To: design
From: engineering manager
Subject: eight-rotor crop-spraying drone, 10 litres

Rice growers' co-operatives want to spray paddies that tractors can't enter and where walking with a knapsack is slow and unhealthy. We'll build them a battery-powered, radio-flown spraying drone with eight rotors, 60 a year. It is a mid-priced working tool.

**Flight and spraying**
- Carry 10 litres (10 kg) of spray and fly 0.14 hours per charge while the tank empties.
- Hover with a full tank on 3.2 kW.
- Weigh 11.5 kg dry, with batteries.
- If one rotor stops, it must still come down under control.
- Treat a strip at least 4 m wide from 2 m above the crop.
- The spray circuit must stand 5 bar.

**Handling**
- For the road, it must stand on a trailer bed 2.2 m square, under a shelf 0.6 m up.
- It is made ready for the road by hand.
- The tank comes out without tools for filling, draining and rinsing.
- It lands with a full tank on stubble and uneven banks, and is rinsed after each day's work. Spray and fertiliser get everywhere.

**What it must fit**
- The growers' field chargers, which are for 22.2 V packs.
- Standard spray tips with a 15 mm flange.
- A 3/4 inch filling hose.

**Our shop**
We are a small machine shop with lathes, mills and a plate router. We don't lay up or wind composites, and 60 sets a year won't pay for injection or blow moulds. Electronics, propellers and windings can be bought.

Please report any target that you can't meet, rather than trimming it.

## Design

**What the flight asks of the frame**

Dry mass comes out near 13.9 kg with 1 kg of cables, so take-off is 23.9 kg, or 235 N. Each rotor carries 29.4 N in hover. The other cases are full throttle, a landing with a full tank, and 5 bar in the booms.

**Eight rotors on a 2.2 m trailer**

1. *A flat ring of 18 x 6 inch propellers, 700 mm from the centre.* Neighbours stand 536 mm apart, which leaves 79 mm between tips. The discs span 1,857 mm, so the arms needn't fold.
   - Four arms with stacked pairs would halve the disc area. Induced power then rises by up to √2, from an ideal 2.0 to 2.8 kW.
   - A ring that fills the trailer takes 22 inch propellers at 800 mm and saves about a fifth of the power. Torque grows with diameter, though: with one rotor lost it would reach 1.12 N m against this motor's 0.85 rating, so every motor would have to be larger.

2. *Direct-drive motors, 400 rpm/V.* Hover takes about 0.65 N m at 5,300 rpm, 77% of the rated 0.85. If one rotor stops, the other seven can still balance lift, tilt and yaw with at most √2 times the hover load on any of them, 42 N and 0.92 N m: over the rating, but well under the 1.4 peak. With a thrust coefficient of 0.07, 7,400 rpm gives 1.225 x 0.07 x 123.3² x 0.457⁴ = 57 N. Eight of those are 1.9 times the weight. Windings and magnets are bought; base, bell and shaft are lathe work. Two 686 bearings carry the shaft, and a clip under the base takes the lift.

3. *Arms of 25.4 x 0.9 mm 6061 tube.* We can't make carbon tube. Full thrust acts 487 mm outside the hub: 57 x 487 / 410 mm³ = 68 MPa, with 6 mm of bend at the motor. Two clamps 72 mm apart hold each arm between 1.9 mm 7075 plates set 32 mm apart. The outer clamp sees 57 x 565 / 72 = 447 N. Two set screws, one near each end, enter holes in the tube and so place and clock each rotor.

**A tank that slides out**

4. *The tank stands on the landing gear.* Hung from the hub, it would need hangers past the pump, and each landing would send its 10 kg up through the hub and back down the legs. Instead, four acetal forks sit astride two cross tubes, each locked by a hand plunger. With the plungers parked and the suction hose released, the tank lifts 16 mm and slides forward. It sits 20 mm ahead of the centre, so emptying it moves the balance by only 8 mm (10 x 20 / 23.9).

5. *Rotation-moulded HDPE, 3 mm wall.* This mould is the kind that 60 a year can bear. A sump in the floor and a weighted strainer leave about 0.1 litre behind at 10 degrees of pitch. Screw inserts sit in blind pockets, so nothing leaks past them.

6. *Legs of 15.9 x 1.5 mm tube, skids of 15.9 x 3.2.* The whole weight on one skid's tip, 167 mm outside its tee, makes 235 x 167 / 342 mm³ = 115 of the alloy's 240 MPa, so it takes 2.1 g there to bend a skid for good; with the legs' tube, 1.4 g would. A sideways landing at 1 g puts 59 N on each foot: 59 x 130 / 223 mm³ = 34 MPa at the clamp. The same push fore and aft makes about 43 MPa at the upper pin hole of the legs that carry the booms.

**Booms that are pipes, and fold**

7. *Three nozzles a side, 433 mm apart, the outer ones 1,196 mm from the centre.* Over the nozzle valves the booms span 2.46 m, so they must fold. Fixed booms cut to 2.2 m would lose about 0.26 m of span and still stick out past the rotors. Each boom swings 75 degrees about a leg, one forward and one back.

8. *The boom carries the liquid.* This saves a hose and three branches on each side. At 5 bar the boom is pushed out of its root with 71 mm² x 0.5 MPa = 36 N, so the root's nose screw lies in a notch of the tube. An O-ring seals it.

9. *A strut to the top of the same leg.* Unbraced, the tip would sag about 17 mm and bounce. The strut turns with the boom.

10. *Locks.* Spread, a 4 mm plunger pin 22 mm from the leg holds the boom; 10 N m puts 455 N on it, or about 33 MPa on the acetal slot, which the pin's full width enters by 3.5 mm. Folded, the root's pinch friction alone could let a boom swing out on the road and hit someone. So the leg that each boom folds past carries a hook-and-loop strap of 15 x 170 mm. It goes round leg and boom, which takes 120 mm, draws the boom against its stop and laps over itself by 50 mm. In flight it is wound up the leg in three turns, each lapping the last by 5 mm, because its hooks hold only on its own loops. Mud in its hooks weakens it, so it is rinsed with the rest.

11. *Pump.* Six 0.39 L/min tips take 2.3 L/min at 3 bar, which is 12 W of flow from a 45 W pump. It is a 24 V pump on the flight packs, where it gives about 3.5 x 22.2 / 24 = 3.2 L/min and costs 2% of their flight time. A 12 V pump would need a pack of its own, which the growers' chargers don't suit.

**415 amps past wet hands**

12. *Two 6S 10 Ah packs in parallel.* Hover draws 153 A and full throttle about 415 A, or 208 A a pack. Each pack has its own 200 A anti-spark plug, good for 300 A for 30 s. There is no main fuse, because it would drop the aircraft; each arm has a 60 A fuse. Against fire from a short ahead of those, each pack needs its own fuse, sized above 208 A. It is still missing: it must be able to break the pack's short-circuit current, which we have yet to learn, and needs a place close to the pack. Both packs feed such a short, so it still brings the aircraft down; one pack can carry hover only when the other's fuse fails alone.

13. *Leads run inside the arms* and turn back at the open tip to speed controllers tied on top, in the propellers' wash. Both boards are roofed, and are brushed with acrylic lacquer, all but their sockets, once their leads are soldered. The compass stands on a mast, away from the heavy leads.

14. *Feed hoses* are 200 and 640 mm long, so that they bend gently through the fold.

**Making**

- Hub plates, deck, motor plates: routed 7075, anodised.
- Arms, legs, skids, cross tubes, booms, struts: cut from 6061 tube and drilled, so they stay straight and plain.
- Clamps, sockets, tees, collars, manifold: milled 6061, mostly profiled from one side.
- Boom roots, strut anchors, tank forks: milled acetal. Strut links: milled PA6.
- Motor bases and bells, spacers, sleeves, plugs, mast foot and head: turned 6061. Shafts: turned 420, hardened and ground. Rotor rings: turned steel.
- Pickup cap: turned PP. Hood and end stops: printed ASA. Gaskets and window: laser-cut.
- Bought: windings, magnets, bearings, propellers, controllers, packs, pump, cock, nozzle sets, plungers, straps, hoses, fittings.

**Assembly**

1. Fit sockets, spacers, root clamps and boards to the lower plate.
2. Push in and key the arms, plug in their leads, close the upper plate, hang the pump.
3. Build each motor on its plate and saddles, then clamp it to its arm.
4. Bolt up the skids and cross tubes, then key in the legs. Slide on manifold, collars and finished booms, and drive the stop pins.
5. Pinch the gear into the hub.
6. Slide in the tank, fit the hoses and wind on the boom straps.
7. Fit deck, flight controller, hood and mast. Test with water before the propellers go on.

For service, the power board lifts out through the hatch under the deck. To draw a bell, the motor must first come off its arm and its plate, because the shaft's clip lies inside the plate's hole.

**Check against the brief**

| Target | Verdict |
|---|---|
| 10 litres | To be tested; estimated 10.5 to the brim |
| 0.14 h | To be tested; 80% of 444 Wh at a mean 2.4 kW, plus the pump's 45 W, gives 0.145 h |
| 3.2 kW hover | Missed: 8 x 0.65 N m x 555 rad/s = 2.9 kW at the shafts, about 3.4 kW from the packs; item 1's 22 inch ring must replace this one, for 3.4 x 18/22 = 2.8 kW plus the share of its heavier motors, to be measured in hover with a full tank |
| 11.5 kg dry | Missed: about 13.9 kg, partly the price of aluminium for carbon. Can you accept that and the larger motors? Bought carbon tube can't close the gap: all the aluminium tubes together weigh 1.91 kg, and the excess is 2.4 kg. |
| One rotor lost | To be tested; 8% over continuous torque; the 22 inch ring's motors must bear at least item 1's 1.12 N m |
| 4 m strip | To be tested; the outer nozzles lie 267 mm beyond the rotor discs (with the 22 inch ring 1,196 - 800 - 279 = 117 mm) and may drift |
| 5 bar | To be tested on the whole circuit |
| 2.2 m square, 0.6 m high | Met: 1,915 x 1,857 mm, 533 mm high; the 22 inch ring makes it 2,159 mm each way, which still fits |
| Ready for the road by hand | Met; the cock must be shut first to clear the root, and a strap on each side keeps the booms folded |
| Tank out without tools | Met: its four plungers and the suction hose's push-in collet are worked by hand |
| Rough landings | To be tested, by drops with a full tank; by item 6, 2.1 g on one skid's tip bends it for good |
| Rinsing | To be tested; the motors are open, with only varnish and bearing shields. Fertiliser attacks bare aluminium and blackened steel, so all bare aluminium parts, milled, turned or bought, must be anodised and the rotor rings plated before release; the model has neither yet |
| 22.2 V chargers | Met: the two 22.2 V flight packs are the only ones, and feed the pump too |
| 15 mm tips | Met: the tip gasket's recess is 15.2 mm wide |
| 3/4 inch hose | Met: 30 mm neck |
| Mid price | Not costed |

One more weak spot: a full tank spills from the pouring spout at about 13 degrees nose down, unless its stopper is in. An open 2 mm breather would weep even then, and spray harms skin, so the stopper has a duckbill that only lets air in, and a tether round the spout. The test with water, nose down at 15 degrees, must show that the duckbill shuts on so low a head.

The model that follows has neither the pack fuses nor the larger rotors and their motors yet:

- Release waits for both, and for your answer on mass.
- It also waits for the anodising and plating, for the tests in the table, and for the stopper's test with water, nose down.

design.py (build123d, millimetres) builds the pieces and their assembly, and ends with product, the parts list, where each made piece names the folder of its shop programs. Its other words: bodies: what moves as one, the first standing still; joins: how the copies of a body hold; joints: a tree, each at 0 in the pose drawn; after: joints that move first; holds_by: the pair that keeps a setting, or hand, or load; stops: copies that meet at the end of a range; cables: drawn only; order: each copy with the way it comes from, and how far; show: about six seconds of the product at work; comes_out: pulls right out; slings: cloth or cord fast to two bodies; carries: the load of its use; yearly: how many are made in a year; spec: the ratings, loads, sizes and flows of such a product; drives: what moves each axis; tools: tool points with their payload; balances: it walks, flies, swims or balances. Part 1 of 4:

FILE: design.py
"""Eight-rotor crop sprayer, 10 litres. x runs along the skids, y along the booms, z up from the floor."""
import math

from build123d import *


INCH = 25.4
UP, DOWN = (Align.CENTER, Align.CENTER, Align.MIN), (Align.CENTER, Align.CENTER, Align.MAX)
FLIP, TO_X, TO_Y, FROM_Y = Rot(180, 0, 0), Rot(0, 90, 0), Rot(-90, 0, 0), Rot(90, 0, 0)  # turn z to -z, +x, +y and -y
CLEAR = {3: 3.4, 4: 4.5}  # clearance drills
CORE = {3: 2.5, 4: 3.3, 6: 5, 8: 7, 10: 9}  # tap drills; M8 and M10 have a pitch of 1
POINT = 0.3  # a drill's point, in diameters
LEAD_IN = 0.4

ARM_D, ARM_WALL = INCH, 0.9
LEG_D, LEG_WALL, SKID_WALL = 5 / 8 * INCH, 1.5, INCH / 8
BOOM_D, BOOM_WALL, STRUT_WALL = 3 / 8 * INCH, 1.6, 0.9
ARM_BORE, LEG_BORE, BOOM_BORE = 25.5, 16, 9.6  # seats for those tubes
KEY_HOLE, KEY_L = 3.1, 5  # an M3 set screw in a clamp enters a hole in the tube, and so places and clocks it

ARMS, ROTOR_R, ARM_Z, ARM_FROM, ARM_TO = 8, 700, 346, 115, 735
PITCH = 360 / ARMS
PLATE, HUB_GAP = 1.9, 32
HUB_LOW, HUB_TOP = ARM_Z - HUB_GAP / 2 - PLATE, ARM_Z + HUB_GAP / 2 + PLATE
LOBE_R, LOBE_W, BAY_R, BAY_W, HUB_FILLET = 213, 54, 197, 68, 8
WINDOW_R, WINDOW_W, WINDOW_FILLET = (96, 154), (26, 54), 8
ARM_SLOT_R, ARM_SLOT, HATCH_R = 170, (46, 16), 76  # the power board lifts out through the hatch
TRIM_W, TRIM_T = 4, 0.8  # keeps the leads off the hatch's edge
CLAMP_R, CLAMP_W, CLAMP_T, CLAMP_BOLT, CLAMP_SLIT, CLAMP_FILLET = (135, 207), 42, 12, 16.5, 3.5, 1.5
SPACER_D, SPACER_TAP = 5 / 16 * INCH, 12
MAST_TAB = (246, 24)  # radius and width of its end

# Motor mount
TIP_X, TIP_W, TIP_T, TIP_RING, TIP_EAR, TIP_FILLET, TIP_GAP = 30, 41, 6, 15.5, 9, 1.7, 0.6
MOUNT_L, MOUNT_W, MOUNT_HOLE = 71, 44, 13
MOTOR_PCD, VENT_R, VENT_D = 25, 18, 7  # the usual foot of a 50 mm motor, 4 x M3

# Motor, heights from the underside of its base
MOTOR_D, BASE_D, BASE_T, BASE_CHAMFER, LEAD_SLOT = 52, 50, 6, 1.5, 14
STEM_D, STEM_H, STEM_BORE, SEAT_D = 17, 27, 11, 21
BEARING_BORE, BEARING_D, BEARING_W = 6, 13, 5  # 686
STATOR_D, STATOR_Z, STATOR_H, SLOTS, END_TURNS = 44, 10, 17, 24, 2.5
AIR_GAP, MAGNET_T, POLES, GLUE = 0.5, 2, 28, 0.04
RING_BORE = STATOR_D + 2 * (AIR_GAP + MAGNET_T)
RING_Z, BELL_Z, SPIGOT_H, RECESS_D, RECESS_Z = 10, 30, 3, 45, 30.5
RIM_Z, CONE_Z, BOSS_D, BOSS_Z, GRUB_Z, BELL_VENTS, BELL_VENT_R, BELL_VENT_D = 32.5, 34.5, 20, 40, 37.2, 6, 16.5, 9
SHAFT_PRESS, BEARING_SEAT, JOURNAL = 0.02, BEARING_D - 0.01, BEARING_BORE - 0.01  # bearing fits: M6 in the base, g5 on the shaft, which slides in by hand
COLLAR_D, PILOT_D, PILOT_Z, SHAFT_END, GRUB_GROOVE = 8, 4, 46, -2.6, (5.2, 3.15)
SLEEVE_BORE, SLEEVE_D, SLEEVE_L = 6.1, STEM_BORE - 0.4, STEM_H - 2 * BEARING_W  # between the inner rings
SHIM_T, CLIP_D, CLIP_T, CLIP_GROOVE = 0.5, 5, 0.7, 0.8  # DIN 6799; the shim is picked to take out the end play

# Propeller, 18 x 6 inch, with the usual seat of a 4 mm pilot and two M3 at 12 mm
PROP_R, PROP_PITCH, PROP_HUB_D, PROP_HUB_T, PROP_SCREW, PROP_CAP_D, PROP_CAP_T = 9 * INCH, 6 * INCH, 24, 5, 6, 19, 2
PILOT_HOLE, PROP_HOLE = PILOT_D + 0.2, 3.2
BLADE = [(7, 16, 4.2), (20, 19, 4.2), (40, 33, 3.8), (65, 44, 3.4), (100, 43, 2.9), (140, 36, 2.3), (180, 27, 1.7), (210, 19, 1.2), (PROP_R, 8, 0.7)]  # radius, chord, thickness
PROP_AT = (83, 66, 0, 70, 56, 13, 80, 151)

# Speed controller and the loom along each arm
ESC_R, ESC, ESC_TIE_R, LOOM_TIE_R, TIE_W, TIE_T = 622, (54, 26, 13), 628, 688, 3, 1
PACK_LEAD, ARM_LEAD, PHASE_LEAD, PUMP_LEAD = 7.2, 4.4, 4.4, 3  # over the silicone of 7, 12, 12 and 16 AWG
LOOM = ((-11.2, -15.4), (-7.1, -17.4), (-3.9, -17.2))  # y, z of plus, minus and signal beside the tube
LOOM_HULL, PIGTAIL_R = (-8, -15.4, 6), (592, 606)
BUSH_BORE, BUSH_L, BUSH_LIP = 21, 6, 1.5  # keeps the leads off the cut ends of an arm

# Landing gear
LEG_X, LEG_Y, SKID_Z, SKID_L = 72, 165, 11, 500
PINCH_R, PINCH_W, PINCH_TO, PINCH_AT, PINCH_FILLET, SLIT = 10.5, 12, 18.5, 14, 4.5, 1.6
RELIEF_X = -1  # a saw cut across the lug's half of a closed ring frees it to bend
SOCKET_H, SOCKET_FLANGE, SOCKET_BOLT, SOCKET_EAR, SOCKET_SLIT, SOCKET_SCREW = 22, 4, 17, 6, 15, 16.5
TEE_W, TEE_PAD, TEE_SHOULDER, TEE_H, TEE_FLOOR, TEE_SLIT, TEE_SCREW = 22, 12, 12, 34, 11, 16, 27
LEG_Z = SKID_Z + TEE_FLOOR
PLUG_FLANGE, PLUG_L, PLUG_D, PLUG_TAP = 2, 16, 12.7, 15
BEARER_L = 2 * (LEG_Y - TEE_PAD - PLUG_FLANGE)

TANK_X, TANK_Z, TANK_L, TANK_W, TANK_H, TANK_WALL = 20, 28, 300, 214, 188, 3
TANK_CORNER, TANK_SHOULDER, TANK_HEEL, TANK_BROW, TANK_BLEND = 46, 34, 16, 50, 1.5
WAIST, WAIST_DEPTH = (32, 128), 1
RIDGE_FOOT, RIDGE_TOP, RIDGE_FILLET = (-10, 150, 204, 186, 44), (1, 213, 166, 46, 16), 14  # x, z, length, width, corner
GRIP, GRIP_CORNER, GRIP_EDGE, TROUGH = ((-50, 164), (-10, 164), (24, 196), (-50, 196)), 8, 5, (-24, 174, 80)
NECK_D, NECK_PITCH, NECK_HOLE, NECK_CORE, NECK_TURNS, NECK_START = 42, 3, 30, 38.4, 3, -12  # M42 x 3, open for a 3/4 inch hose
PICKUP_X, PICKUP_Z, SPOUT_AT, SPOUT_TILT, SPOUT_NECK = -122, 209, (115, 0, 169), 25, 20
SPOUT_KNEE, SPOUT_L, SPOUT_BORE, SPOUT_WALL = (-2, 0, 46), 50, 12, 3
STOPPER_L, BREATHER_D, DUCKBILL_L, TETHER_Z, TETHER_W = 8, 2, 6, 28, 5
TETHER = ((8, 0), (10, 0), (32.4, -17.7), (19.6, -45.2), (21, -45.9), (34.5, -17), (11, 1), (8, 1))  # x, z from the stopper's seat to the loop round the spout's foot
SUMP_D, SUMP_DEPTH, SUMP_BLEND = (90, 44), 14, 10  # in the middle of the floor
INSERT_D, INSERT_L, POCKET_DEPTH = 5.6, 8, 10  # the pockets are blind, so that nothing leaks past a screw
SHOE_Y, SHOE_L, SHOE_FLANGE, SHOE_EAR = 66, 24, 5, 12
SHOE_CHEEKS, SHOE_SLOT, SHOE_DROP, SHOE_FILLET = (-12, 18), 16.4, 6, 2.5  # the cheeks end 2 above the skids' underside
SHOE_SCREWS = (SHOE_CHEEKS[0] - 7, SHOE_CHEEKS[1] + 7)
SHOE_HOLE, BEARER_HOLE = 5.5, 5  # the shoes are set on a gauge, whatever the tank has shrunk; its locks have room for it warm, cold and full
CAP_D, CAP_H, CAP_TOP, CAP_FLUTES, FLUTE_D, FLUTE_DEPTH, CAP_RELIEF, GASKET_T = 52, 23, 6, 20, INCH / 4, 1, 5, 2
CAP_RIM, CAP_CHAMFER, FLUTE_R = 6, 1.5, CAP_D / 2 + FLUTE_D / 2 - FLUTE_DEPTH
CAP_UNDERCUT, UNION_THREAD, UNION_HOLE, UNION_SEAL_T = 0.5, 13, 10.2, 1.5
GASKET_FITTED, UNION_Z, DIP_END = 0.85 * GASKET_T, CAP_TOP + 0.8 * UNION_SEAL_T, TANK_WALL - SUMP_DEPTH + 2

# Booms, lengths from the leg that they swing on
BOOM_Z, BOOM_RISE, NOZZLES, NOZZLE_FIRST, NOZZLE_PITCH, BOOM_OVER, BOOM_HOLE = 143, 1.5, 3, 165, 433, 14, 4.2
NOZZLE_X = [NOZZLE_FIRST + k * NOZZLE_PITCH for k in range(NOZZLES)]
ROOT_W, ROOT_H, ROOT_RING, ROOT_BACK, ROOT_NOSE, ROOT_SCREW, ROOT_FILLET = 20, 22, 12.5, 21, 56, 14.5, 4.2
BOOM_FROM, PORT_X, GALLERY_D, PORT_D, PORT_TAP = 36, 28, 4.5, 8, 9
ROOT_MOUTH, GALLERY_END, ROOT_PORT_DRILL = ROOT_NOSE + 0.2, PORT_X - 2, ROOT_W / 2 + 1
SEAL_BORE, SEAL_CORD, SEAL_X, SEAL_GROOVE = 9.5, 1.5, 40, (11.9, 2)  # the boom's O-ring, squeezed by a fifth
NOSE_SLIT, NOSE_SCREW, NOSE_HOLE = 12, (50, -4.5), 3.1
BOOM_NOTCH_D, BOOM_NOTCH_DEPTH = 3 / 16 * INCH, 0.55  # across the boom's underside, for the nose screw
LOCK_X, LOCK_PIN, LOCK_STROKE, LOCK_EAR = 22, 4, 4.5, 6
LOCK_SLOT = (4.9, 4.1)  # the pin is free along the boom and held across it
BOOM_PLUG_D, BOOM_PLUG_L, WASHER_T = 6.2, 10, 0.8
FOLD, STOP_FACE, STOP_H, STOP_EAR, COLLAR_H = 75, (9.5, 16), 5.5, 1, 10
ANCHOR_H, ANCHOR_PIN, FORK_W, FORK_TO, FORK_GAP, FORK_FROM = 10, 21, 15, 26, 9.7, 12.5
ANCHOR_Z = HUB_LOW - SOCKET_H - ANCHOR_H / 2 - 0.3
REST_PIN_D, REST_PIN_L, ROOT_PLAY = 3, 22, 0.5  # through the leg: one carries the anchor, one keeps the root down on its lock
REST_PIN_Z = (ANCHOR_Z - (ANCHOR_H + REST_PIN_D) / 2, BOOM_Z + (ROOT_H + REST_PIN_D) / 2 + ROOT_PLAY)
LINK_X, LINK_SPAN, LINK_W, LINK_T, LINK_END, LINK_SCREW, LINK_FILLET, LINK_SLIT = NOZZLE_X[1] + 19, 42, 15, 10, 12, 7.8, 2.5, 2.5
STRUT_L, STRUT_EYE, STRUT_HOLE = 705, 6, 3.1
BOOM_STRAP_H, BOOM_STRAP_Z = 45, BOOM_Z - 18  # three turns of 15, each lapping the last by 5, level with the folded boom
MANIFOLD_AT, MANIFOLD_R, MANIFOLD_W, MANIFOLD_H, MANIFOLD_NECK, COCK_TAP = 135, 72, 26, 22, 10, 10
COCK_GLAND, COCK_NECK, COCK_STUD = (11, 3), (8.6, 3), (-8.5, 7)  # an adjustable M10 x 1 stud with O-ring and lock nut
GLAND_LEAD, GLAND_ANGLE = 1, 20  # the O-ring's lead-in by ISO 3601-2, its edges rounded by tumbling
GLAND_MOUTH = COCK_GLAND[0] + 2 * GLAND_LEAD * math.tan(math.radians(GLAND_ANGLE))
COLLAR_Z = BOOM_Z - ROOT_H / 2 - COLLAR_H
MANIFOLD_Z, MANIFOLD_PORT = COLLAR_Z - MANIFOLD_H - 0.5, 7
COCK_DRILL, OUTLET_DRILL = MANIFOLD_H - MANIFOLD_PORT + 1, MANIFOLD_W / 2 - 1
COCK_Z, COCK_STEM, COCK_WING, COCK_STOP, COCK_TURN = 21, 26, 25, 5, 90

# Nozzle, depths under the boom
SADDLE, SADDLE_SCREW, VALVE_Z, VALVE_FACE, STEM_END, BAYONET_Z, BAYONET_TURN = (24, 42), 14, -43, 20, -68, -64, 50
TIP_FLANGE = 15  # the usual flange of spray tips
CAP_SHOULDER, TIP_SQUEEZE = STEM_END - 5, (0.8, 0.2)  # of the gasket's rim on the stem's end, and of each face of its web

# Pump
PUMP_Y, PUMP_Z, PUMP_FEET, PUMP_FOOT_Y = -85, 296, (-20, 35), 33
BOBBIN_D, BOBBIN_H, BOBBIN_STUD = 15, 8, 10
PUMP_X = (-30, 52, 97, 124)  # ends of motor, head and pressure switch
PUMP_PORT, PUMP_SIDE, BARB_L, BARB_D = (88, -13), 27, 18, 7
HOSE, BOOM_HOSE = (10, 6.6), (8, 5)

# Deck, packs and electronics
DECK, DECK_POST, DECK_POST_H, DECK_SLOT_Y, DECK_SLOT = (190, 184), (64, 86), 10, 46, (34, 12)
DECK_Z = HUB_TOP + DECK_POST_H + PLATE
PACK, PACK_X, PACK_EDGE, STRAP_W, STRAP_T = (66, 160, 54), 62, 4, 20, 1.5
PACK_CAP, PACK_CAP_T, PACK_DIMPLE = 26, 0.4, 9
PAD = (*PACK[:2], 1)  # rubber under each flight pack
PACK_Z, PACKS_H = DECK_Z + PAD[2], PAD[2] + PACK[2]
END_STOP_L, END_STOP_H, END_STOP_SEAT, END_STOP_LIP, END_STOP_PLAY = 30, 9, 4, 2, 0.5
HOOD_W, HOOD_Y, HOOD_WALL, HOOD_BROW = 55, (-88, 62), 2, (18, 16)
HOOD_POST_X, HOOD_POST_Y, HOOD_POST_H, HOOD_RAIL = 21.5, (-62, 54), 50, 10
PANE, PANE_T = (44, 28), 1.5
CONTROLLER, LAMP, LAMP_Y = (36, 58, 17), (24, 8, 24), -76
BOARD_POST_H, POWER_BOARD_R, POWER_BOARD_T, POWER_POST, SOCKET_R = 10, 68, 2, 30, 52
BOARD_Z = HUB_LOW + PLATE + BOARD_POST_H
PACK_PAD, PACK_HOLE, MODULE_PAD, PUMP_PAD, ARM_SOCKET, SOCKET_PIN = (6, 14), 5, (-30, 0), (34, -14), (34, 16, 8), 3.6
DRIVER, DRIVER_T, DRIVER_POST, DRIVER_R, DRIVER_AT = (62, 38), 1.6, (26.5, 14.5), 128, -PITCH / 2
DRIVER_IN, DRIVER_OUT, DRIVER_SIGNAL = (16.5, 6.5), (16.5, -4.5), (-26, 0)
DRIVER_PLUG_L, DRIVER_PLUG_Z = 19, 4  # side-entry plugs face the hub's open rim: their ends from the pins, their leads above the board
DRIVER_IN_SPAN, DRIVER_OUT_SPAN = 3.96, 7.92  # between the poles: JST VH, two ways for the pack and three for the pump
MODULE, MODULE_R, MODULE_AT = (40, 28, 10), 118, 180 + PITCH / 2
RECEIVER_R, RECEIVER, RECEIVER_ARM, RECEIVER_TIE_R = 266, (46, 24, 12), 5, 325
MAST_X, MAST_D, MAST_L, FOOT_D, FOOT_T, FOOT_BODY, FOOT_H, FOOT_SCREW, MAST_SEAT, MAST_LOCK = -228, 4, 140, 31, 5, 15, 26, 11.5, 18, 18
MAST_HOLE = MAST_D + 0.1
HEAD_D, HEAD_T, HEAD_NECK, HEAD_H, PUCK_D, PUCK_H = 28, 2, 8, 28, 56, 11


def polar(r, degrees):
    return r * math.cos(math.radians(degrees)), r * math.sin(math.radians(degrees))


def both_ways(x, y):
    return [(x, y), (-x, y), (-x, -y), (x, -y)]


def belt(circles, grow=0):
    """The outline of a taut band round circles (x, y, r), listed anticlockwise."""
    pairs = list(zip(circles, circles[1:] + circles[:1]))
    normals = [math.degrees(math.atan2(b[1] - a[1], b[0] - a[0]) - math.acos((a[2] - b[2]) / math.dist(a[:2], b[:2]))) for a, b in pairs]
    on = lambda c, angle: Vector(c[:2]) + Vector(polar(c[2] + grow, angle))
    with BuildSketch() as outline:
        with BuildLine():
            for (a, b), n, m in zip(pairs, normals, normals[1:] + normals[:1]):
                Line(on(a, n), on(b, n))
                ThreePointArc(on(b, n), on(b, n + (m - n) % 360 / 2), on(b, m))
        make_face()
    return outline.sketch


def turned(*profile):
    """A solid of revolution about z from (diameter, z) corners."""
    with BuildPart() as solid:
        with BuildSketch(Plane.XZ):
            Polygon(*[(d / 2, z) for d, z in profile], align=None)
        revolve(axis=Axis.Z)
    return solid.part


def drilled(d, depth, thread=0, thread_depth=0):
    """What a drill, and a tap after it, take out from z = 0 down."""
    mouth = [(thread, 0), (thread, -thread_depth), (d, -thread_depth)] if thread else [(d, 0)]
    return turned((0, 0), *mouth, (d, -depth), (0, -depth - POINT * d))


def lead_in(d, mouth):
    """What a 45 degree chamfer takes from a bore; z of the place mouth points into the bore."""
    return mouth * turned((0, 0), (d + 2 * LEAD_IN, 0), (d - 2 * LEAD_IN, 2 * LEAD_IN), (0, 2 * LEAD_IN))


def tube(d, wall, length, holes=(), hole_d=0, keys=()):
    """A tube along x from 0, with holes across it along y, and key holes in its +y wall."""
    with BuildPart() as piece:
        with BuildSketch(Plane.YZ):
            Circle(d / 2)
            Circle(d / 2 - wall, mode=Mode.SUBTRACT)
        extrude(amount=length)
        for x in holes:
            with Locations(Plane.XZ * Pos(x, 0)):
                Cylinder(hole_d / 2, 2 * d, mode=Mode.SUBTRACT)
        for x in keys:
            with Locations(Plane.XZ * Pos(x, 0)):
                Cylinder(KEY_HOLE / 2, d, align=DOWN, mode=Mode.SUBTRACT)
    return piece.part


def block(size, edge):
    """A cased unit standing on z = 0."""
    with BuildPart() as piece:
        Box(*size, align=UP)
        fillet(piece.edges(), edge)
    return piece.part


def corners_near(sketch, spots):
    return [min(sketch.vertices(), key=lambda v: math.dist((v.X, v.Y), spot)) for spot in spots]


# ---------------------------------------------------------------- hub

LEGS = both_ways(LEG_X, LEG_Y)
SPACERS = [(x + s * SOCKET_BOLT, y) for x, y in LEGS for s in (-1, 1)]
CLAMP_BOLTS = [tuple((Rot(0, 0, k * PITCH) * Pos(r, s * CLAMP_BOLT)).position)[:2] for k in range(ARMS) for r in CLAMP_R for s in (-1, 1)]
POWER_POSTS = both_ways(POWER_POST, POWER_POST)
DRIVER_PLACE = Rot(0, 0, DRIVER_AT) * Pos(DRIVER_R, 0)
DRIVER_POSTS = [tuple((DRIVER_PLACE * Pos(p)).position)[:2] for p in both_ways(*DRIVER_POST)]
PUMP_BOLTS = [(x, PUMP_Y + s * PUMP_FOOT_Y) for x in PUMP_FEET for s in (-1, 1)]
FOOT_SCREWS = [(MAST_X, s * FOOT_SCREW) for s in (-1, 1)]
HOOD_SCREWS = [(s * HOOD_POST_X, y) for y in HOOD_POST_Y for s in (-1, 1)]
LOWER_HOLES = {CLEAR[3]: CLAMP_BOLTS + POWER_POSTS + DRIVER_POSTS, CLEAR[4]: SPACERS + PUMP_BOLTS}
GRIP_AT = Rot(0, 0, PITCH / 2) * Pos(HATCH_R + 10, 0, HUB_TOP - PLATE / 2)  # a tie holds one pack's leads on the upper plate and the other's under it
GRIP_HOLES = [tuple((GRIP_AT * Pos(0, s * (PACK_LEAD + 1.7))).position)[:2] for s in (-1, 1)]
GRIPPED = both_ways(PACK_LEAD / 2 + 0.05, (PLATE + PACK_LEAD) / 2)
UPPER_HOLES = {CLEAR[3]: CLAMP_BOLTS + both_ways(*DECK_POST) + FOOT_SCREWS, CLEAR[4]: SPACERS + GRIP_HOLES}
DECK_HOLES = {CLEAR[3]: both_ways(*DECK_POST) + HOOD_SCREWS}
MOTOR_SCREWS = [polar(MOTOR_PCD / 2, 45 + 90 * k) for k in range(4)]
BASE_VENTS = [polar(VENT_R, a) for a in (-90, 0, 90)]
MOUNT_HOLES = {CLEAR[3]: both_ways(TIP_X, CLAMP_BOLT) + MOTOR_SCREWS, VENT_D: BASE_VENTS}
LOWER_BAYS = range(ARMS // 2)  # the other bays of the lower plate carry the pump, its board and the power module
UPPER_BAYS = range(ARMS - 1)  # the last bay of the upper plate roofs the pump board
DECK_WINDOWS = both_ways(PACK_X, PACK[1] / 4)
PUMP_LEAD_HOLE = (DRIVER_R + 46, 14)  # in both plates: radius in the driver's bay, diameter


def hub_outline(bays, mast=False):
    """Eight lobes with a slot under each arm, a window in each of the listed bays, and a hole for the pump's leads."""
    rim = [(Rot(0, 0, k * PITCH + turn) * Pos(r, s * w / 2)).position for k in range(ARMS) for turn, r, w in ((0, LOBE_R, LOBE_W), (PITCH / 2, BAY_R, BAY_W)) for s in (-1, 1)]
    if mast:  # the rear lobe runs on as a tab
        rim[2 * ARMS + 1:2 * ARMS + 1] = [Vector(-MAST_TAB[0], s * MAST_TAB[1] / 2) for s in (1, -1)]
    with BuildSketch() as window:
        Polygon(*[(WINDOW_R[i], s * WINDOW_W[i] / 2) for i, s in ((0, -1), (1, -1), (1, 1), (0, 1))], align=None)
        fillet(window.vertices(), WINDOW_FILLET)
    with BuildSketch() as outline:
        Polygon(*rim, align=None)
        fillet(outline.vertices(), HUB_FILLET)
        with PolarLocations(ARM_SLOT_R, ARMS):
            SlotOverall(*ARM_SLOT, mode=Mode.SUBTRACT)
        for k in bays:
            add(window.sketch.rotate(Axis.Z, (k + 0.5) * PITCH), mode=Mode.SUBTRACT)
        with Locations(polar(PUMP_LEAD_HOLE[0], DRIVER_AT)):
            Circle(PUMP_LEAD_HOLE[1] / 2, mode=Mode.SUBTRACT)
    return outline.sketch


def plate(outline, holes):
    with BuildPart() as piece:
        extrude(outline, amount=PLATE)
        for d, spots in holes.items():
            with Locations(*spots):
                Hole(d / 2)
    return piece.part


def make_lower_plate():
    """Closed under both boards, against the spray."""
    return plate(hub_outline(bays=LOWER_BAYS), LOWER_HOLES)


def make_upper_plate():
    with BuildSketch() as outline:
        add(hub_outline(bays=UPPER_BAYS, mast=True))
        Circle(HATCH_R, mode=Mode.SUBTRACT)
    return plate(outline.sketch, UPPER_HOLES)


def make_hatch_trim():
    d, lip = 2 * HATCH_R, 2 * (HATCH_R + TRIM_W)
    return turned((d, 0), (lip, 0), (lip, -TRIM_T), (d - 2 * TRIM_T, -TRIM_T), (d - 2 * TRIM_T, PLATE + TRIM_T), (lip, PLATE + TRIM_T), (lip, PLATE), (d, PLATE))


def make_deck():
    with BuildSketch() as outline:
        RectangleRounded(*DECK, HUB_FILLET)
        with Locations((0, DECK_SLOT_Y), (0, -DECK_SLOT_Y)):
            SlotOverall(*DECK_SLOT, mode=Mode.SUBTRACT)
        with Locations(*DECK_WINDOWS):
            RectangleRounded(PACK[0] - 30, PACK[1] / 2 - 30, WINDOW_FILLET, mode=Mode.SUBTRACT)
    return plate(outline.sketch, DECK_HOLES)


def make_root_clamp():
    """A block between the hub plates, which gives them the arm's moment as push and pull. Its holes are tapped below the slit: short screws fix it
    to the lower plate, long ones come through the upper plate, and the one across the slit draws it shut on the arm."""
    with BuildPart() as piece:
        with BuildSketch(Plane.YZ):
            RectangleRounded(CLAMP_W, HUB_GAP, CLAMP_FILLET)
            Circle(ARM_BORE / 2, mode=Mode.SUBTRACT)
            Rectangle(CLAMP_W, CLAMP_SLIT, align=(Align.MIN, Align.CENTER), mode=Mode.SUBTRACT)
        extrude(amount=CLAMP_T / 2, both=True)
        chamfer(piece.edges().filter_by(GeomType.CIRCLE).filter_by(lambda e: e.radius > ARM_D / 4).group_by(Axis.X)[-1], LEAD_IN)
        with Locations((0, CLAMP_BOLT, HUB_GAP / 2), (0, -CLAMP_BOLT, HUB_GAP / 2)):
            CounterBoreHole(3 / 2, CLEAR[3] / 2, (HUB_GAP + CLAMP_SLIT) / 2 - POINT * CLEAR[3])
        Cylinder(3 / 2, HUB_GAP, align=UP, mode=Mode.SUBTRACT)  # for the key
    return piece.part


def make_hub_spacer():
    return turned((4, 0), (SPACER_D - 2 * LEAD_IN, 0), (SPACER_D, LEAD_IN), (SPACER_D, HUB_GAP - LEAD_IN), (SPACER_D - 2 * LEAD_IN, HUB_GAP), (4, HUB_GAP),
                  (4, HUB_GAP - SPACER_TAP), (CORE[4], HUB_GAP - SPACER_TAP), (CORE[4], SPACER_TAP), (4, SPACER_TAP))


# ---------------------------------------------------------------- arms


ARM_KEY_R = (CLAMP_R[0], ROTOR_R - TIP_X)  # in the inner clamp and the inner saddle, where the arm is hardly bent


def make_arm():
    return tube(ARM_D, ARM_WALL, ARM_TO - ARM_FROM, keys=[r - ARM_FROM for r in ARM_KEY_R])


def make_arm_bush():
    grip = ARM_D - 2 * ARM_WALL + 0.4
    return turned((BUSH_BORE, -BUSH_L), (grip - 1, -BUSH_L), (grip, 1 - BUSH_L), (grip, 0), (ARM_D, 0), (ARM_D, BUSH_LIP - 0.5), (ARM_D - 1, BUSH_LIP), (BUSH_BORE + 1, BUSH_LIP), (BUSH_BORE, BUSH_LIP - 0.5))


def make_tip_saddle():
    """The upper half of a tip clamp. The cap's screws enter its tapped holes from below, the motor plate's from above."""
    with BuildPart() as piece:
        with BuildSketch(Plane.YZ) as outline:
            with Locations((0, TIP_GAP / 2)):
                Rectangle(TIP_W, (HUB_GAP - TIP_GAP) / 2, align=(Align.CENTER, Align.MIN))
            fillet(outline.vertices().group_by(Axis.Y)[-1], CLAMP_FILLET)
            Circle(ARM_D / 2, mode=Mode.SUBTRACT)
        extrude(amount=TIP_T / 2, both=True)
        with Locations((0, CLAMP_BOLT), (0, -CLAMP_BOLT)):
            Hole(3 / 2)
        Hole(3 / 2)  # for the key
    return piece.part


def make_tip_cap():
    with BuildPart() as piece:
        with BuildSketch(Plane.YZ) as outline:
            Circle(TIP_RING)
            Rectangle(TIP_W, 2 * TIP_EAR)
            fillet(corners_near(outline, [(s * math.sqrt(TIP_RING**2 - TIP_EAR**2), -TIP_EAR) for s in (-1, 1)]), TIP_FILLET)
            Circle(ARM_D / 2, mode=Mode.SUBTRACT)
            split(bisect_by=Plane.XZ.offset(TIP_GAP / 2))
        extrude(amount=TIP_T / 2, both=True)
        with Locations((0, CLAMP_BOLT), (0, -CLAMP_BOLT)):
            Hole(CLEAR[3] / 2)
    return piece.part


def make_motor_plate():
    with BuildSketch() as outline:
        add(belt([(MOUNT_L / 2 - 5, -MOUNT_W / 2 + 5, 5), (MOUNT_L / 2 - 5, MOUNT_W / 2 - 5, 5), (0, 0, MOTOR_D / 2),
                  (-MOUNT_L / 2 + 5, MOUNT_W / 2 - 5, 5), (-MOUNT_L / 2 + 5, -MOUNT_W / 2 + 5, 5), (0, 0, MOTOR_D / 2)]))
        Circle(MOUNT_HOLE / 2, mode=Mode.SUBTRACT)
    return plate(outline.sketch, MOUNT_HOLES)


def make_speed_controller():
    """In its blue sleeve, with the three tails that turn back to the loom. The arm's axis is x."""
    with BuildPart() as piece:
        with Locations((ESC_R, 0, ARM_D / 2)):
            add(block(ESC, 4))
        for (y, z), d, start, reach in zip(LOOM, (ARM_LEAD, ARM_LEAD, 2), (-7, 0, 7), (8, 14, 20)):
            top = ARM_D / 2 + ESC[2] / 2
            with BuildLine() as tail:
                Spline((ESC_R - ESC[0] / 2 + 3, start, top), (PIGTAIL_R[0] - reach, -19 + start / 4, top / 2 - 5 + start / 2), (PIGTAIL_R[1], y, z), tangents=((-1, 0, 0), (1, 0, 0)), tangent_scalars=(1.3, 1.3))
            with BuildSketch(Plane(tail.line @ 0, z_dir=tail.line % 0)):
                Circle(d / 2)
            sweep(path=tail.line)
    return piece.part


def cable_tie(circles, head):
    """Round circles in the plane across x; its head and cut tail stand at head (y, z, angle)."""
    with BuildPart() as piece:
        with BuildSketch(Plane.YZ):
            add(belt(circles, TIE_T))
            with Locations(Location(head[:2], head[2])):
                Rectangle(4.5, 4.5, align=(Align.MIN, Align.CENTER))
                Rectangle(9, TIE_T, align=(Align.MIN, Align.CENTER))
            add(belt(circles), mode=Mode.SUBTRACT)
        extrude(amount=TIE_W / 2, both=True)
    return piece.part


def over_arm(size, edge):
    """The four edges of a unit that lies on an arm, anticlockwise from its lower right."""
    y, low, high = size[1] / 2 - edge, ARM_D / 2 + edge, ARM_D / 2 + size[2] - edge
    return [(y, low, edge), (y, high, edge), (-y, high, edge), (-y, low, edge)]


def make_controller_tie():
    return cable_tie([(0, 0, ARM_D / 2), *over_arm(ESC, 4)[:3], LOOM_HULL], (0, ARM_D / 2 + ESC[2], 90))


def make_loom_tie():
    return cable_tie([(0, 0, ARM_D / 2), LOOM_HULL], (*polar(ARM_D / 2, -20), -20))


def make_pack_lead_tie():
    return cable_tie([(y, z, PACK_LEAD / 2) for y, z in GRIPPED], (0, -PLATE / 2 - PACK_LEAD, -90))


def make_lead_tie():
    return cable_tie([(0, 0, ARM_D / 2), (0, ARM_D / 2 + 1.5, 1.5)], (*polar(ARM_D / 2, -20), -20))


# ---------------------------------------------------------------- motor


def make_motor_base():
    stem = STEM_D - GLUE
    with BuildPart() as piece:
        add(turned((BEARING_D + 2 * LEAD_IN, 0), (BASE_D - 2 * LEAD_IN, 0), (BASE_D, LEAD_IN), (BASE_D, BASE_T - BASE_CHAMFER), (BASE_D - 2 * BASE_CHAMFER, BASE_T),
                   (SEAT_D, BASE_T), (SEAT_D, STATOR_Z), (stem, STATOR_Z), (stem, STEM_H - LEAD_IN), (stem - 2 * LEAD_IN, STEM_H),
                   (BEARING_D + 2 * LEAD_IN, STEM_H), (BEARING_SEAT, STEM_H - LEAD_IN), (BEARING_SEAT, STEM_H - BEARING_W), (STEM_BORE, STEM_H - BEARING_W),
                   (STEM_BORE, BEARING_W), (BEARING_SEAT, BEARING_W), (BEARING_SEAT, LEAD_IN)))
        with Locations(*MOTOR_SCREWS):
            Hole(3 / 2)
        with Locations(*BASE_VENTS):
            Hole(VENT_D / 2)
        with BuildSketch():  # the way out for the phase leads
            with Locations((-VENT_R - BASE_D / 4, 0)):
                SlotCenterToCenter(BASE_D / 2, LEAD_SLOT)
        extrude(amount=BASE_T, mode=Mode.SUBTRACT)
    return piece.part


def make_stator():
    with BuildPart() as piece:
        with BuildSketch(Plane.XY.offset(STATOR_Z)):
            Circle(STATOR_D / 2)
            with PolarLocations(STATOR_D / 2, SLOTS, 180 / SLOTS):
                Rectangle(3, 1.4, mode=Mode.SUBTRACT)
            Circle(STEM_D / 2, mode=Mode.SUBTRACT)
        extrude(amount=STATOR_H)
        with BuildSketch(Plane.XY.offset(STATOR_Z - END_TURNS)):  # one coil a tooth
            with PolarLocations(0, SLOTS):
                Polygon((13, -1.4), (20, -2.2), (20, 2.2), (13, 1.4), align=None)
        extrude(amount=STATOR_H + 2 * END_TURNS)
    return piece.part


def make_magnet_set():
    outside = RING_BORE - GLUE
    with BuildPart() as piece:
        with BuildSketch(Plane.XY.offset(STATOR_Z)):
            Circle(outside / 2)
            Circle(STATOR_D / 2 + AIR_GAP, mode=Mode.SUBTRACT)
            with PolarLocations(STATOR_D / 2 + AIR_GAP, POLES):  # the resin comb spaces the magnets
                Rectangle(2.6, 1, mode=Mode.SUBTRACT)
        extrude(amount=STATOR_H)
    return piece.part


def make_rotor_ring():
    return turned((RING_BORE + 2 * LEAD_IN, RING_Z), (MOTOR_D - 2 * LEAD_IN, RING_Z), (MOTOR_D, RING_Z + LEAD_IN), (MOTOR_D, BELL_Z), (RING_BORE + 2 * LEAD_IN, BELL_Z),
                  (RING_BORE, BELL_Z - LEAD_IN), (RING_BORE, RING_Z + LEAD_IN))


BELL_VENT_SPOTS = [polar(BELL_VENT_R, k * 360 / BELL_VENTS) for k in range(BELL_VENTS)]
PROP_SCREWS = [(PROP_SCREW, 0), (-PROP_SCREW, 0)]


def make_bell():
    spigot, low = RING_BORE - GLUE, BELL_Z - SPIGOT_H
    with BuildPart() as piece:
        add(turned((RECESS_D, low), (spigot - 2 * LEAD_IN, low), (spigot, low + LEAD_IN), (spigot, BELL_Z), (MOTOR_D, BELL_Z), (MOTOR_D, RIM_Z - 1), (MOTOR_D - 2, RIM_Z),
                   (BOSS_D, CONE_Z), (BOSS_D, BOSS_Z - LEAD_IN), (BOSS_D - 2 * LEAD_IN, BOSS_Z), (BEARING_BORE, BOSS_Z), (BEARING_BORE, RECESS_Z + LEAD_IN),
                   (BEARING_BORE + 2 * LEAD_IN, RECESS_Z), (RECESS_D, RECESS_Z)))
        with Locations(*BELL_VENT_SPOTS):
            Hole(BELL_VENT_D / 2)
        with Locations(*PROP_SCREWS):
            Hole(3 / 2)
        with BuildSketch(Plane.XZ):
            with Locations((0, GRUB_Z)):
                Circle(3 / 2)
        extrude(amount=BOSS_D, mode=Mode.SUBTRACT)
    return piece.part


def make_motor_shaft():
    d, seat, groove, top = JOURNAL, BEARING_BORE + SHAFT_PRESS, GRUB_GROOVE[1] / 2, BOSS_Z - LEAD_IN
    return turned((0, SHAFT_END), (d - 2 * LEAD_IN, SHAFT_END), (d, SHAFT_END + LEAD_IN), (d, -SHIM_T - CLIP_T), (CLIP_D, -SHIM_T - CLIP_T), (CLIP_D, -SHIM_T - CLIP_T + CLIP_GROOVE),
                  (d, -SHIM_T - CLIP_T + CLIP_GROOVE), (d, STEM_H), (COLLAR_D, STEM_H), (COLLAR_D, RECESS_Z), (seat, RECESS_Z), (seat, GRUB_Z - groove), (GRUB_GROOVE[0], GRUB_Z - groove),
                  (GRUB_GROOVE[0], GRUB_Z + groove), (seat, GRUB_Z + groove), (seat, top - LEAD_IN), (seat - 2 * LEAD_IN, top), (PILOT_D - 0.05, top), (PILOT_D - 0.05, PILOT_Z - LEAD_IN),
                  (PILOT_D - 0.05 - 2 * LEAD_IN, PILOT_Z), (0, PILOT_Z))


def make_bearing_sleeve():
    """Its ends touch the inner rings only; its body keeps it central until the shaft is in."""
    mouth, top = SLEEVE_BORE + 2 * LEAD_IN, SLEEVE_L
    return turned((SLEEVE_BORE, 0), (COLLAR_D, 0), (SLEEVE_D, 1.5), (SLEEVE_D, top - 1.5), (COLLAR_D, top), (mouth, top), (SLEEVE_BORE, top - LEAD_IN))


def make_prop_cap():
    with BuildPart() as piece:
        add(turned((PILOT_HOLE, 0), (PROP_CAP_D, 0), (PROP_CAP_D, PROP_CAP_T - LEAD_IN), (PROP_CAP_D - 2 * LEAD_IN, PROP_CAP_T), (PILOT_HOLE, PROP_CAP_T)))
        with Locations(*PROP_SCREWS):
            Hole(PROP_HOLE / 2)
    return piece.part


def propeller(hand):
    """hand is 1 for one that lifts turning anticlockwise, seen from above."""
    with BuildPart() as blade:
        for r, chord, thick in BLADE:
            twist = math.degrees(math.atan(PROP_PITCH / (2 * math.pi * max(r, 65)))) * min(1, (r - BLADE[0][0]) / 45)
            nose, tail, camber = 0.4 * chord, -0.6 * chord, 0.035 * chord * min(1, (r - BLADE[0][0]) / 45)
            with BuildSketch(Plane.YZ.offset(r) * Pos(0, PROP_HUB_T / 2 + (r / 130) ** 2) * Rot(0, 0, hand * twist)):
                with BuildLine():
                    foil = [(tail, 0.15), (-0.25 * chord, camber + 0.36 * thick), (0.12 * chord, camber + thick / 2), (0.34 * chord, 0.28 * thick), (nose, 0),
                            (0.34 * chord, -0.24 * thick), (0.12 * chord, camber - thick / 2), (-0.25 * chord, camber - 0.36 * thick), (tail, -0.15)]
                    Spline(*[(hand * u, v) for u, v in foil])
                    Line((hand * tail, -0.15), (hand * tail, 0.15))
                make_face()
        loft()
    with BuildPart() as piece:
        Cylinder(PROP_HUB_D / 2, PROP_HUB_T, align=UP)
        with PolarLocations(0, 2):
            add(blade.part)
        Hole(PILOT_D / 2)
        with Locations(*PROP_SCREWS):
            Hole(PROP_HOLE / 2)
    return piece.part


# ---------------------------------------------------------------- landing gear


def pinch_ring():
    """A ring for a leg with a lug toward -x for the pinch screw."""
    with BuildSketch() as outline:
        Circle(PINCH_R)
        Rectangle(PINCH_TO, PINCH_W, align=(Align.MAX, Align.CENTER))
        fillet(corners_near(outline, [(-math.sqrt(PINCH_R**2 - PINCH_W**2 / 4), s * PINCH_W / 2) for s in (-1, 1)]), PINCH_FILLET)
        fillet(outline.vertices().group_by(Axis.X)[0], 1)
    return outline.sketch


def pinch_cut(z_from, z_to, screw_z, relief_z=None, tapped=True):
    """The slit in that lug, the relief cut from relief_z up, and the M3 hole across the lug: clear from +y, tapped beyond."""
    with BuildPart() as cut:
        with Locations((0, 0, z_from)):
            Box(PINCH_TO + 1, SLIT, z_to - z_from, align=(Align.MAX, Align.CENTER, Align.MIN))
        if relief_z is not None:
            with Locations((RELIEF_X, 0, relief_z)):
                Box(PINCH_TO, 2 * PINCH_R + 2, SLIT, align=(Align.MAX, Align.CENTER, Align.MIN))
        for d, way in ((CLEAR[3], -1), (3 if tapped else CLEAR[3], 1)):
            with BuildSketch(Plane.XZ):
                with Locations((-PINCH_AT, screw_z)):
                    Circle(d / 2)
            extrude(amount=way * PINCH_W)
    return cut.part


def key_seat(z):
    """The tapped hole for a key in the +y side of that ring."""
    return Pos(0, 0, z) * TO_Y * turned((0, 0), (3, 0), (3, 2 * PINCH_R), (0, 2 * PINCH_R))


SOCKET_BOLTS = [(0, SOCKET_BOLT), (0, -SOCKET_BOLT)]


def make_leg_socket():
    with BuildPart() as piece:
        flange = belt([(0, 0, PINCH_R + 1), (0, SOCKET_BOLT, SOCKET_EAR), (2 - PINCH_TO, PINCH_W / 2, 3), (2 - PINCH_TO, -PINCH_W / 2, 3), (0, -SOCKET_BOLT, SOCKET_EAR)])
        extrude(flange, amount=-SOCKET_FLANGE)
        extrude(pinch_ring(), amount=-SOCKET_H)
        Hole(LEG_BORE / 2)
        with Locations(*SOCKET_BOLTS):
            Hole(CLEAR[4] / 2)
        add(lead_in(LEG_BORE, Pos(0, 0, -SOCKET_H)), mode=Mode.SUBTRACT)
        add(pinch_cut(-SOCKET_H, SOCKET_SLIT - SOCKET_H, -SOCKET_SCREW, SOCKET_SLIT - SOCKET_H), mode=Mode.SUBTRACT)
    return piece.part


def tee_profile():
    """Seen along the skid; the bearer's pad is on the left."""
    with BuildSketch() as outline:
        Polygon((-TEE_PAD, -SKID_Z), (SKID_Z, -SKID_Z), (SKID_Z, TEE_H), (-PINCH_TO - 0.5, TEE_H), (-PINCH_TO - 0.5, TEE_SHOULDER + 8), (-TEE_PAD, TEE_SHOULDER + 1), align=None)
        fillet(corners_near(outline, [(SKID_Z, -SKID_Z)]), SKID_Z)
        fillet(corners_near(outline, [(-TEE_PAD, -SKID_Z)]), 3)
        fillet(corners_near(outline, [(-TEE_PAD, TEE_SHOULDER + 1)]), PINCH_FILLET)
    return outline.sketch


def make_skid_tee():
    """The skid lies along y, the bearer toward -x, the leg up."""
    with BuildPart() as piece:
        extrude(Plane.XZ * tee_profile(), amount=TEE_W / 2, both=True)
        with BuildSketch(Plane.XY.offset(TEE_SHOULDER)):
            Rectangle(3 * PINCH_TO, 2 * TEE_W)
            add(pinch_ring(), mode=Mode.SUBTRACT)
        extrude(amount=TEE_H, mode=Mode.SUBTRACT)
        with Locations((0, 0, TEE_FLOOR)):
            Cylinder(LEG_BORE / 2, TEE_H, align=UP, mode=Mode.SUBTRACT)
        with Locations(Plane.XZ):
            Hole(LEG_BORE / 2)
        for mouth in (Pos(0, 0, TEE_H) * FLIP, Pos(0, -TEE_W / 2) * TO_Y, Pos(0, TEE_W / 2) * FROM_Y):
            add(lead_in(LEG_BORE, mouth), mode=Mode.SUBTRACT)
        with Locations(Plane.YZ):
            Hole(CLEAR[4] / 2)
        add(pinch_cut(TEE_H - TEE_SLIT, TEE_H, TEE_SCREW, TEE_H - TEE_SLIT - SLIT), mode=Mode.SUBTRACT)
        add(key_seat(TEE_SCREW), mode=Mode.SUBTRACT)
    return piece.part


LEG_KEYS = (TEE_SCREW - TEE_FLOOR, COLLAR_Z + COLLAR_H / 2 - LEG_Z)  # for the tee and the stop collar


def make_leg():
    return tube(LEG_D, LEG_WALL, HUB_LOW - LEG_Z, keys=LEG_KEYS[:1])


def make_boom_leg():
    return tube(LEG_D, LEG_WALL, HUB_LOW - LEG_Z, [z - LEG_Z for z in REST_PIN_Z], REST_PIN_D, LEG_KEYS)


SKID_HOLES = [SKID_L / 2 + s * LEG_X for s in (-1, 1)]


def make_skid():
    return tube(LEG_D, SKID_WALL, SKID_L, SKID_HOLES, CLEAR[4])


BEARER_HOLES = [BEARER_L / 2 + s * SHOE_Y for s in (-1, 1)]


def make_bearer():
    return tube(LEG_D, LEG_WALL, BEARER_L, BEARER_HOLES, BEARER_HOLE)


def make_bearer_plug():
    end = PLUG_FLANGE + PLUG_L
    return turned((4, 0), (LEG_D, 0), (LEG_D, PLUG_FLANGE), (PLUG_D, PLUG_FLANGE), (PLUG_D, end - 1), (PLUG_D - 2, end), (CORE[4], end), (CORE[4], PLUG_TAP), (4, PLUG_TAP))


def tube_plug(d, wall, length):
    return turned((0, -length), (d - 2 * wall - 1, -length), (d - 2 * wall + 0.5, 1 - length), (d - 2 * wall + 0.5, 0), (d, 0), (d, 1), (d - 2, 2), (0, 2))


# ---------------------------------------------------------------- tank

SPOUT = Pos(SPOUT_AT) * Rot(0, SPOUT_TILT, 0)
SPOUT_RUN = Pos(SPOUT_KNEE) * Rot(0, 90 - SPOUT_TILT, 0)
NECKS = (Pos(PICKUP_X, 0, PICKUP_Z), SPOUT * Pos(0, 0, SPOUT_NECK))
SHOES = both_ways(LEG_X, SHOE_Y)
INSERTS = [(math.copysign(LEG_X + screw, x) - TANK_X, y) for x, y in SHOES for screw in SHOE_SCREWS]


def thread_turns(root, crest, start):
    """The turns of a moulded right-hand thread between two diameters, rising from the height start."""
    sunk = root + math.copysign(0.4, root - crest)
    half = 0.2 + abs(crest - sunk) / 2 * math.tan(math.radians(30))
    with BuildPart() as turn:
        with BuildSketch(Plane.XZ * Pos(0, start)):
            Polygon((sunk / 2, -half), (crest / 2, -0.2), (crest / 2, 0.2), (sunk / 2, half), align=None)
        sweep(path=Edge.make_helix(NECK_PITCH, NECK_PITCH, root / 2, (0, 0, start)), is_frenet=True)
    return [Pos(0, 0, k * NECK_PITCH) * turn.part for k in range(NECK_TURNS)]

def tank_form(w=0):
    """The closed canister, w inside its skin."""
    with BuildPart() as ridge:
        for (x, z, length, width, corner), lean, drop in ((RIDGE_FOOT, (1.08, 1.5), 0), (RIDGE_TOP, (0.67, 0.38), w)):
            with BuildSketch(Plane.XY.offset(z - drop)):
                with Locations((x, 0)):
                    RectangleRounded(length - 2 * lean[0] * w, width - 2 * lean[1] * w, corner - lean[1] * w)
        loft(ruled=True)
        fillet(ridge.edges().group_by(Axis.Z)[-1], RIDGE_FILLET - w)
        with BuildSketch(Plane.XZ) as grip:
            Polygon(*GRIP, align=None)
            fillet(grip.vertices(), GRIP_CORNER)
            if w:
                offset(amount=w)
        extrude(amount=TANK_W / 2, both=True, mode=Mode.SUBTRACT)
        fillet([e for e in ridge.edges(Select.NEW) if abs(e.center().Y) > 1], GRIP_EDGE - w)
    with BuildPart() as form:
        with BuildSketch(Plane.XY.offset(w)):
            RectangleRounded(TANK_L - 2 * w, TANK_W - 2 * w, TANK_CORNER - w)
        extrude(amount=TANK_H - 2 * w)
        split(bisect_by=Plane(SPOUT).offset(-w), keep=Keep.BOTTOM)
        fillet(form.edges().filter_by(Axis.Y).group_by(Axis.Z)[-1].sort_by(Axis.X)[-1], TANK_BROW - w)
        top = form.faces().filter_by(lambda f: f.normal_at().Z > 0.5)
        fillet([e for e in top.edges() if sum(e in f.edges() for f in top) == 1], TANK_SHOULDER - w)
        fillet(form.edges().group_by(Axis.Z)[0], TANK_HEEL - w)
        with BuildSketch(Plane.XY.offset(WAIST[0] - w / 2)):
            Rectangle(2 * TANK_L, 2 * TANK_W)
            RectangleRounded(TANK_L - 2 * (w + WAIST_DEPTH), TANK_W - 2 * (w + WAIST_DEPTH), TANK_CORNER - w - WAIST_DEPTH, mode=Mode.SUBTRACT)
        extrude(amount=WAIST[1] - WAIST[0] + w, mode=Mode.SUBTRACT)
        chamfer([e for step in form.faces().filter_by(Axis.Z).sort_by(Axis.Z)[1:3] for e in step.outer_wire().edges()], 0.8 * WAIST_DEPTH)
        with Locations(Plane.XZ * Pos(TROUGH[0], TROUGH[1] + TROUGH[2])):
            Cylinder(TROUGH[2] + w, 2 * TANK_W, mode=Mode.SUBTRACT)
        add(ridge.part)
        fillet([e for e in form.edges(Select.NEW) if e.center().X > GRIP[2][0] - 4], TANK_BLEND + w)
        for neck, depth in zip(NECKS, (PICKUP_Z - WAIST[1] - 10, 2 * SPOUT_NECK)):
            with Locations(neck * Pos(0, 0, -w)):
                Cylinder(NECK_CORE / 2 - w, depth, align=DOWN)
            fillet(form.edges(Select.NEW), TANK_BLEND + w)
            if w:
                fillet(form.edges().filter_by(GeomType.CIRCLE).sort_by_distance(neck.position)[0], TANK_BLEND)
            else:
                add([neck * turn for turn in thread_turns(NECK_CORE, NECK_D - 0.4, NECK_START)])
        with BuildSketch(Plane.XZ * Pos(0, w)) as sump:
            narrower = w * math.tan(math.atan2(2 * SUMP_DEPTH, SUMP_D[0] - SUMP_D[1]) / 2)
            rim, floor = (SUMP_D[0] / 2 - narrower, 0), (SUMP_D[1] / 2 - narrower, -SUMP_DEPTH)
            Polygon((0, -SUMP_DEPTH), floor, rim, (rim[0] + SUMP_BLEND, 0), (rim[0] + SUMP_BLEND, 1), (0, 1), align=None)
            fillet(corners_near(sump, [rim]), SUMP_BLEND + w)
            fillet(corners_near(sump, [floor]), SUMP_BLEND - w)
        revolve(axis=Axis.Z)
        with BuildPart(mode=Mode.PRIVATE) as seat:  # the melt covers each insert's pocket with a rounded hump
            Cylinder(INSERT_D / 2 + w, POCKET_DEPTH + w, align=UP)
            if w:
                fillet(seat.edges().group_by(Axis.Z)[-1], w)
        with Locations(*INSERTS):
            add(seat.part, mode=Mode.SUBTRACT)
    return form.part


def make_tank():
    with BuildPart() as piece:
        add(tank_form())
        add(tank_form(TANK_WALL), mode=Mode.SUBTRACT)
        with Locations(*NECKS):
            Cylinder(NECK_HOLE / 2, 4 * TANK_WALL, mode=Mode.SUBTRACT)
    return piece.part


def make_tank_insert():
    """Its knurl, 6.3 across, is melted into the pocket's wall and left out."""
    return ring(4, INSERT_D, INSERT_L)


SHOE_H = TANK_Z - SKID_Z


def make_tank_shoe():
    """A fork under the tank that sits astride a bearer, which lies along y; the plunger in its thick cheek enters the bearer, and holds the tank sideways and down."""
    width = SHOE_CHEEKS[1] - SHOE_CHEEKS[0]
    with BuildPart() as piece:
        with BuildSketch(Plane.XZ) as outline:
            with Locations((sum(SHOE_CHEEKS) / 2, SHOE_H)):
                Rectangle(width + 2 * SHOE_EAR, SHOE_FLANGE, align=(Align.CENTER, Align.MAX))
                Rectangle(width, SHOE_H + SHOE_DROP, align=(Align.CENTER, Align.MAX))
            with Locations((0, (LEG_D - SHOE_SLOT) / 2 - SHOE_DROP)):
                SlotCenterToCenter(2 * SHOE_DROP, SHOE_SLOT, rotation=90, mode=Mode.SUBTRACT)
            fillet(corners_near(outline, [(x, SHOE_H - SHOE_FLANGE) for x in SHOE_CHEEKS]), SHOE_FILLET)
            chamfer(outline.vertices().group_by(Axis.Y)[0], 1)
        extrude(amount=SHOE_L / 2, both=True)
        with Locations(*[(x, 0) for x in SHOE_SCREWS]):
            Hole(SHOE_HOLE / 2)
        with Locations(Plane.YZ.offset(SHOE_CHEEKS[1])):
            Hole(6 / 2, SHOE_CHEEKS[1])
    return piece.part


def make_pickup_cap():
    """z = 0 is its inner face."""
    low = CAP_TOP - CAP_H
    with BuildPart() as piece:
        add(turned((UNION_HOLE, CAP_TOP), (CAP_D - 2 * CAP_CHAMFER, CAP_TOP), (CAP_D, CAP_TOP - CAP_CHAMFER), (CAP_D, low + 1), (CAP_D - 2, low), (NECK_D + 1, low), (NECK_D, low + 0.5),
                   (NECK_D, -CAP_RELIEF), (NECK_D + CAP_UNDERCUT, -CAP_RELIEF), (NECK_D + CAP_UNDERCUT, 0), (UNION_HOLE, 0)))
        with BuildSketch(Plane.XY.offset(CAP_TOP)):
            with PolarLocations(FLUTE_R, CAP_FLUTES):
                Circle(FLUTE_D / 2)
        extrude(amount=CAP_RIM - CAP_H, mode=Mode.SUBTRACT)
    return piece.part


def make_cap_gasket():
    return ring(NECK_HOLE, NECK_D, GASKET_T)


def make_spout():
    """The canister's own pouring cap, which fills and vents it. z = 0 is its inner face."""
    low, knee = CAP_TOP - CAP_H, SPOUT_KNEE
    with BuildPart() as piece:
        add(turned((0, 14), (27, 14), (32, CAP_TOP), (CAP_D - 5, CAP_TOP - 1), (CAP_D, 0), (CAP_D + 2, low), (NECK_D, low), (NECK_D, 0), (0, 0)))
        with PolarLocations(CAP_D / 2 + 2, CAP_FLUTES):
            Hole(1.8)
        add(thread_turns(NECK_D, NECK_CORE + 0.6, NECK_START - GASKET_FITTED - NECK_PITCH / 2 + 0.34))  # drawn tight, flank on flank
        with Locations((-19, 0, 0)):  # vent button
            Cylinder(4.5, 12, align=UP)
        with Locations((16, 0, 19)):  # thumb lever
            Box(16, 14, 14)
        for grow, mode in ((SPOUT_WALL, Mode.ADD), (0, Mode.SUBTRACT)):
            with Locations((knee[0], 0, grow)):
                Cylinder(9 + grow, knee[2] - grow, align=UP, mode=mode)
            with Locations(SPOUT_RUN):
                Sphere(9.2 + grow, mode=mode)
                Cone(7.5 + grow, SPOUT_BORE / 2 + grow, SPOUT_L + 1 - grow / SPOUT_WALL, align=UP, mode=mode)
    return piece.part


def make_spout_stopper():
    """It shuts the spout in flight; its duckbill, drawn shut, lets in air as the pump draws. Its tether is looped round the spout's foot."""
    seat, tip, foot = SPOUT_RUN * Pos(0, 0, SPOUT_L), STOPPER_L + DUCKBILL_L, 2 * (9 + SPOUT_WALL)
    with BuildPart() as piece:
        add(tube_plug(SPOUT_BORE + 2 * SPOUT_WALL, SPOUT_WALL, STOPPER_L))
        add(turned((0, 1 - STOPPER_L), (6, 1 - STOPPER_L), (6, -STOPPER_L), (3, -tip), (0, -tip)))
        with Locations((0, 0, 2)):
            Hole(BREATHER_D / 2, tip + 1)
        add(seat.inverse() * Pos(SPOUT_KNEE[0], 0, TETHER_Z) * ring(foot, foot + 3, 3))
        with BuildSketch(Plane.XZ):
            Polygon(*TETHER, align=None)
        extrude(amount=TETHER_W / 2, both=True)
    return piece.part


def hexagon(across_flats, z, height):
    with BuildPart() as piece:
        with BuildSketch(Plane.XY.offset(z)):
            RegularPolygon(across_flats / 2, 6, major_radius=False)
        extrude(amount=height)
    return piece.part


def barb(z, way=1, length=BARB_L - 4):
    return turned((0, z), (BARB_D, z), (BARB_D, z + way * (length - 3)), (BARB_D - 1, z + way * length), (0, z + way * length))


def make_pickup_union():
    """The suction hose is pushed into its top, and let go by its collet."""
    with BuildPart() as piece:
        add(hexagon(14, 0, 8))
        Cylinder(10 / 2, UNION_THREAD, align=DOWN)
        add([turned((0, 8), (14, 8), (14, 20), (12, 20), (12, 21), (15, 21), (15, 23), (0, 23)), barb(-UNION_THREAD, -1)])
        with Locations((0, 0, 8)):
            Cylinder(HOSE[0] / 2, 15, align=UP, mode=Mode.SUBTRACT)
        Hole(GALLERY_D / 2)
    return piece.part


DIP_FROM = PICKUP_Z + GASKET_FITTED + UNION_Z - UNION_THREAD - 1
STRAINER_H = 24


def make_dip_tube():
    low = DIP_END + STRAINER_H
    return hose(HOSE, 40, (PICKUP_X, 0, DIP_FROM), (PICKUP_X, 0, DIP_FROM - 85), (0, 0, low + 48), (0, 0, low))


def make_strainer():
    """Its weight keeps it in the sump, and it draws through its underside: 0.1 litre stays behind at 10 degrees of pitch, either way."""
    with BuildPart() as piece:
        add(turned((0, 0), (18, 0), (20, 1), (20, STRAINER_H - 3), (12, STRAINER_H), (0, STRAINER_H)))
        add(barb(STRAINER_H))
        add(turned((0, 2), (17, 2), (17, STRAINER_H - 4), (GALLERY_D, STRAINER_H - 2), (GALLERY_D, 2 * STRAINER_H), (0, 2 * STRAINER_H)), mode=Mode.SUBTRACT)
        with PolarLocations(4.8, 4):  # windows for the mesh
            Cylinder(2.8, 6, mode=Mode.SUBTRACT)
    return piece.part
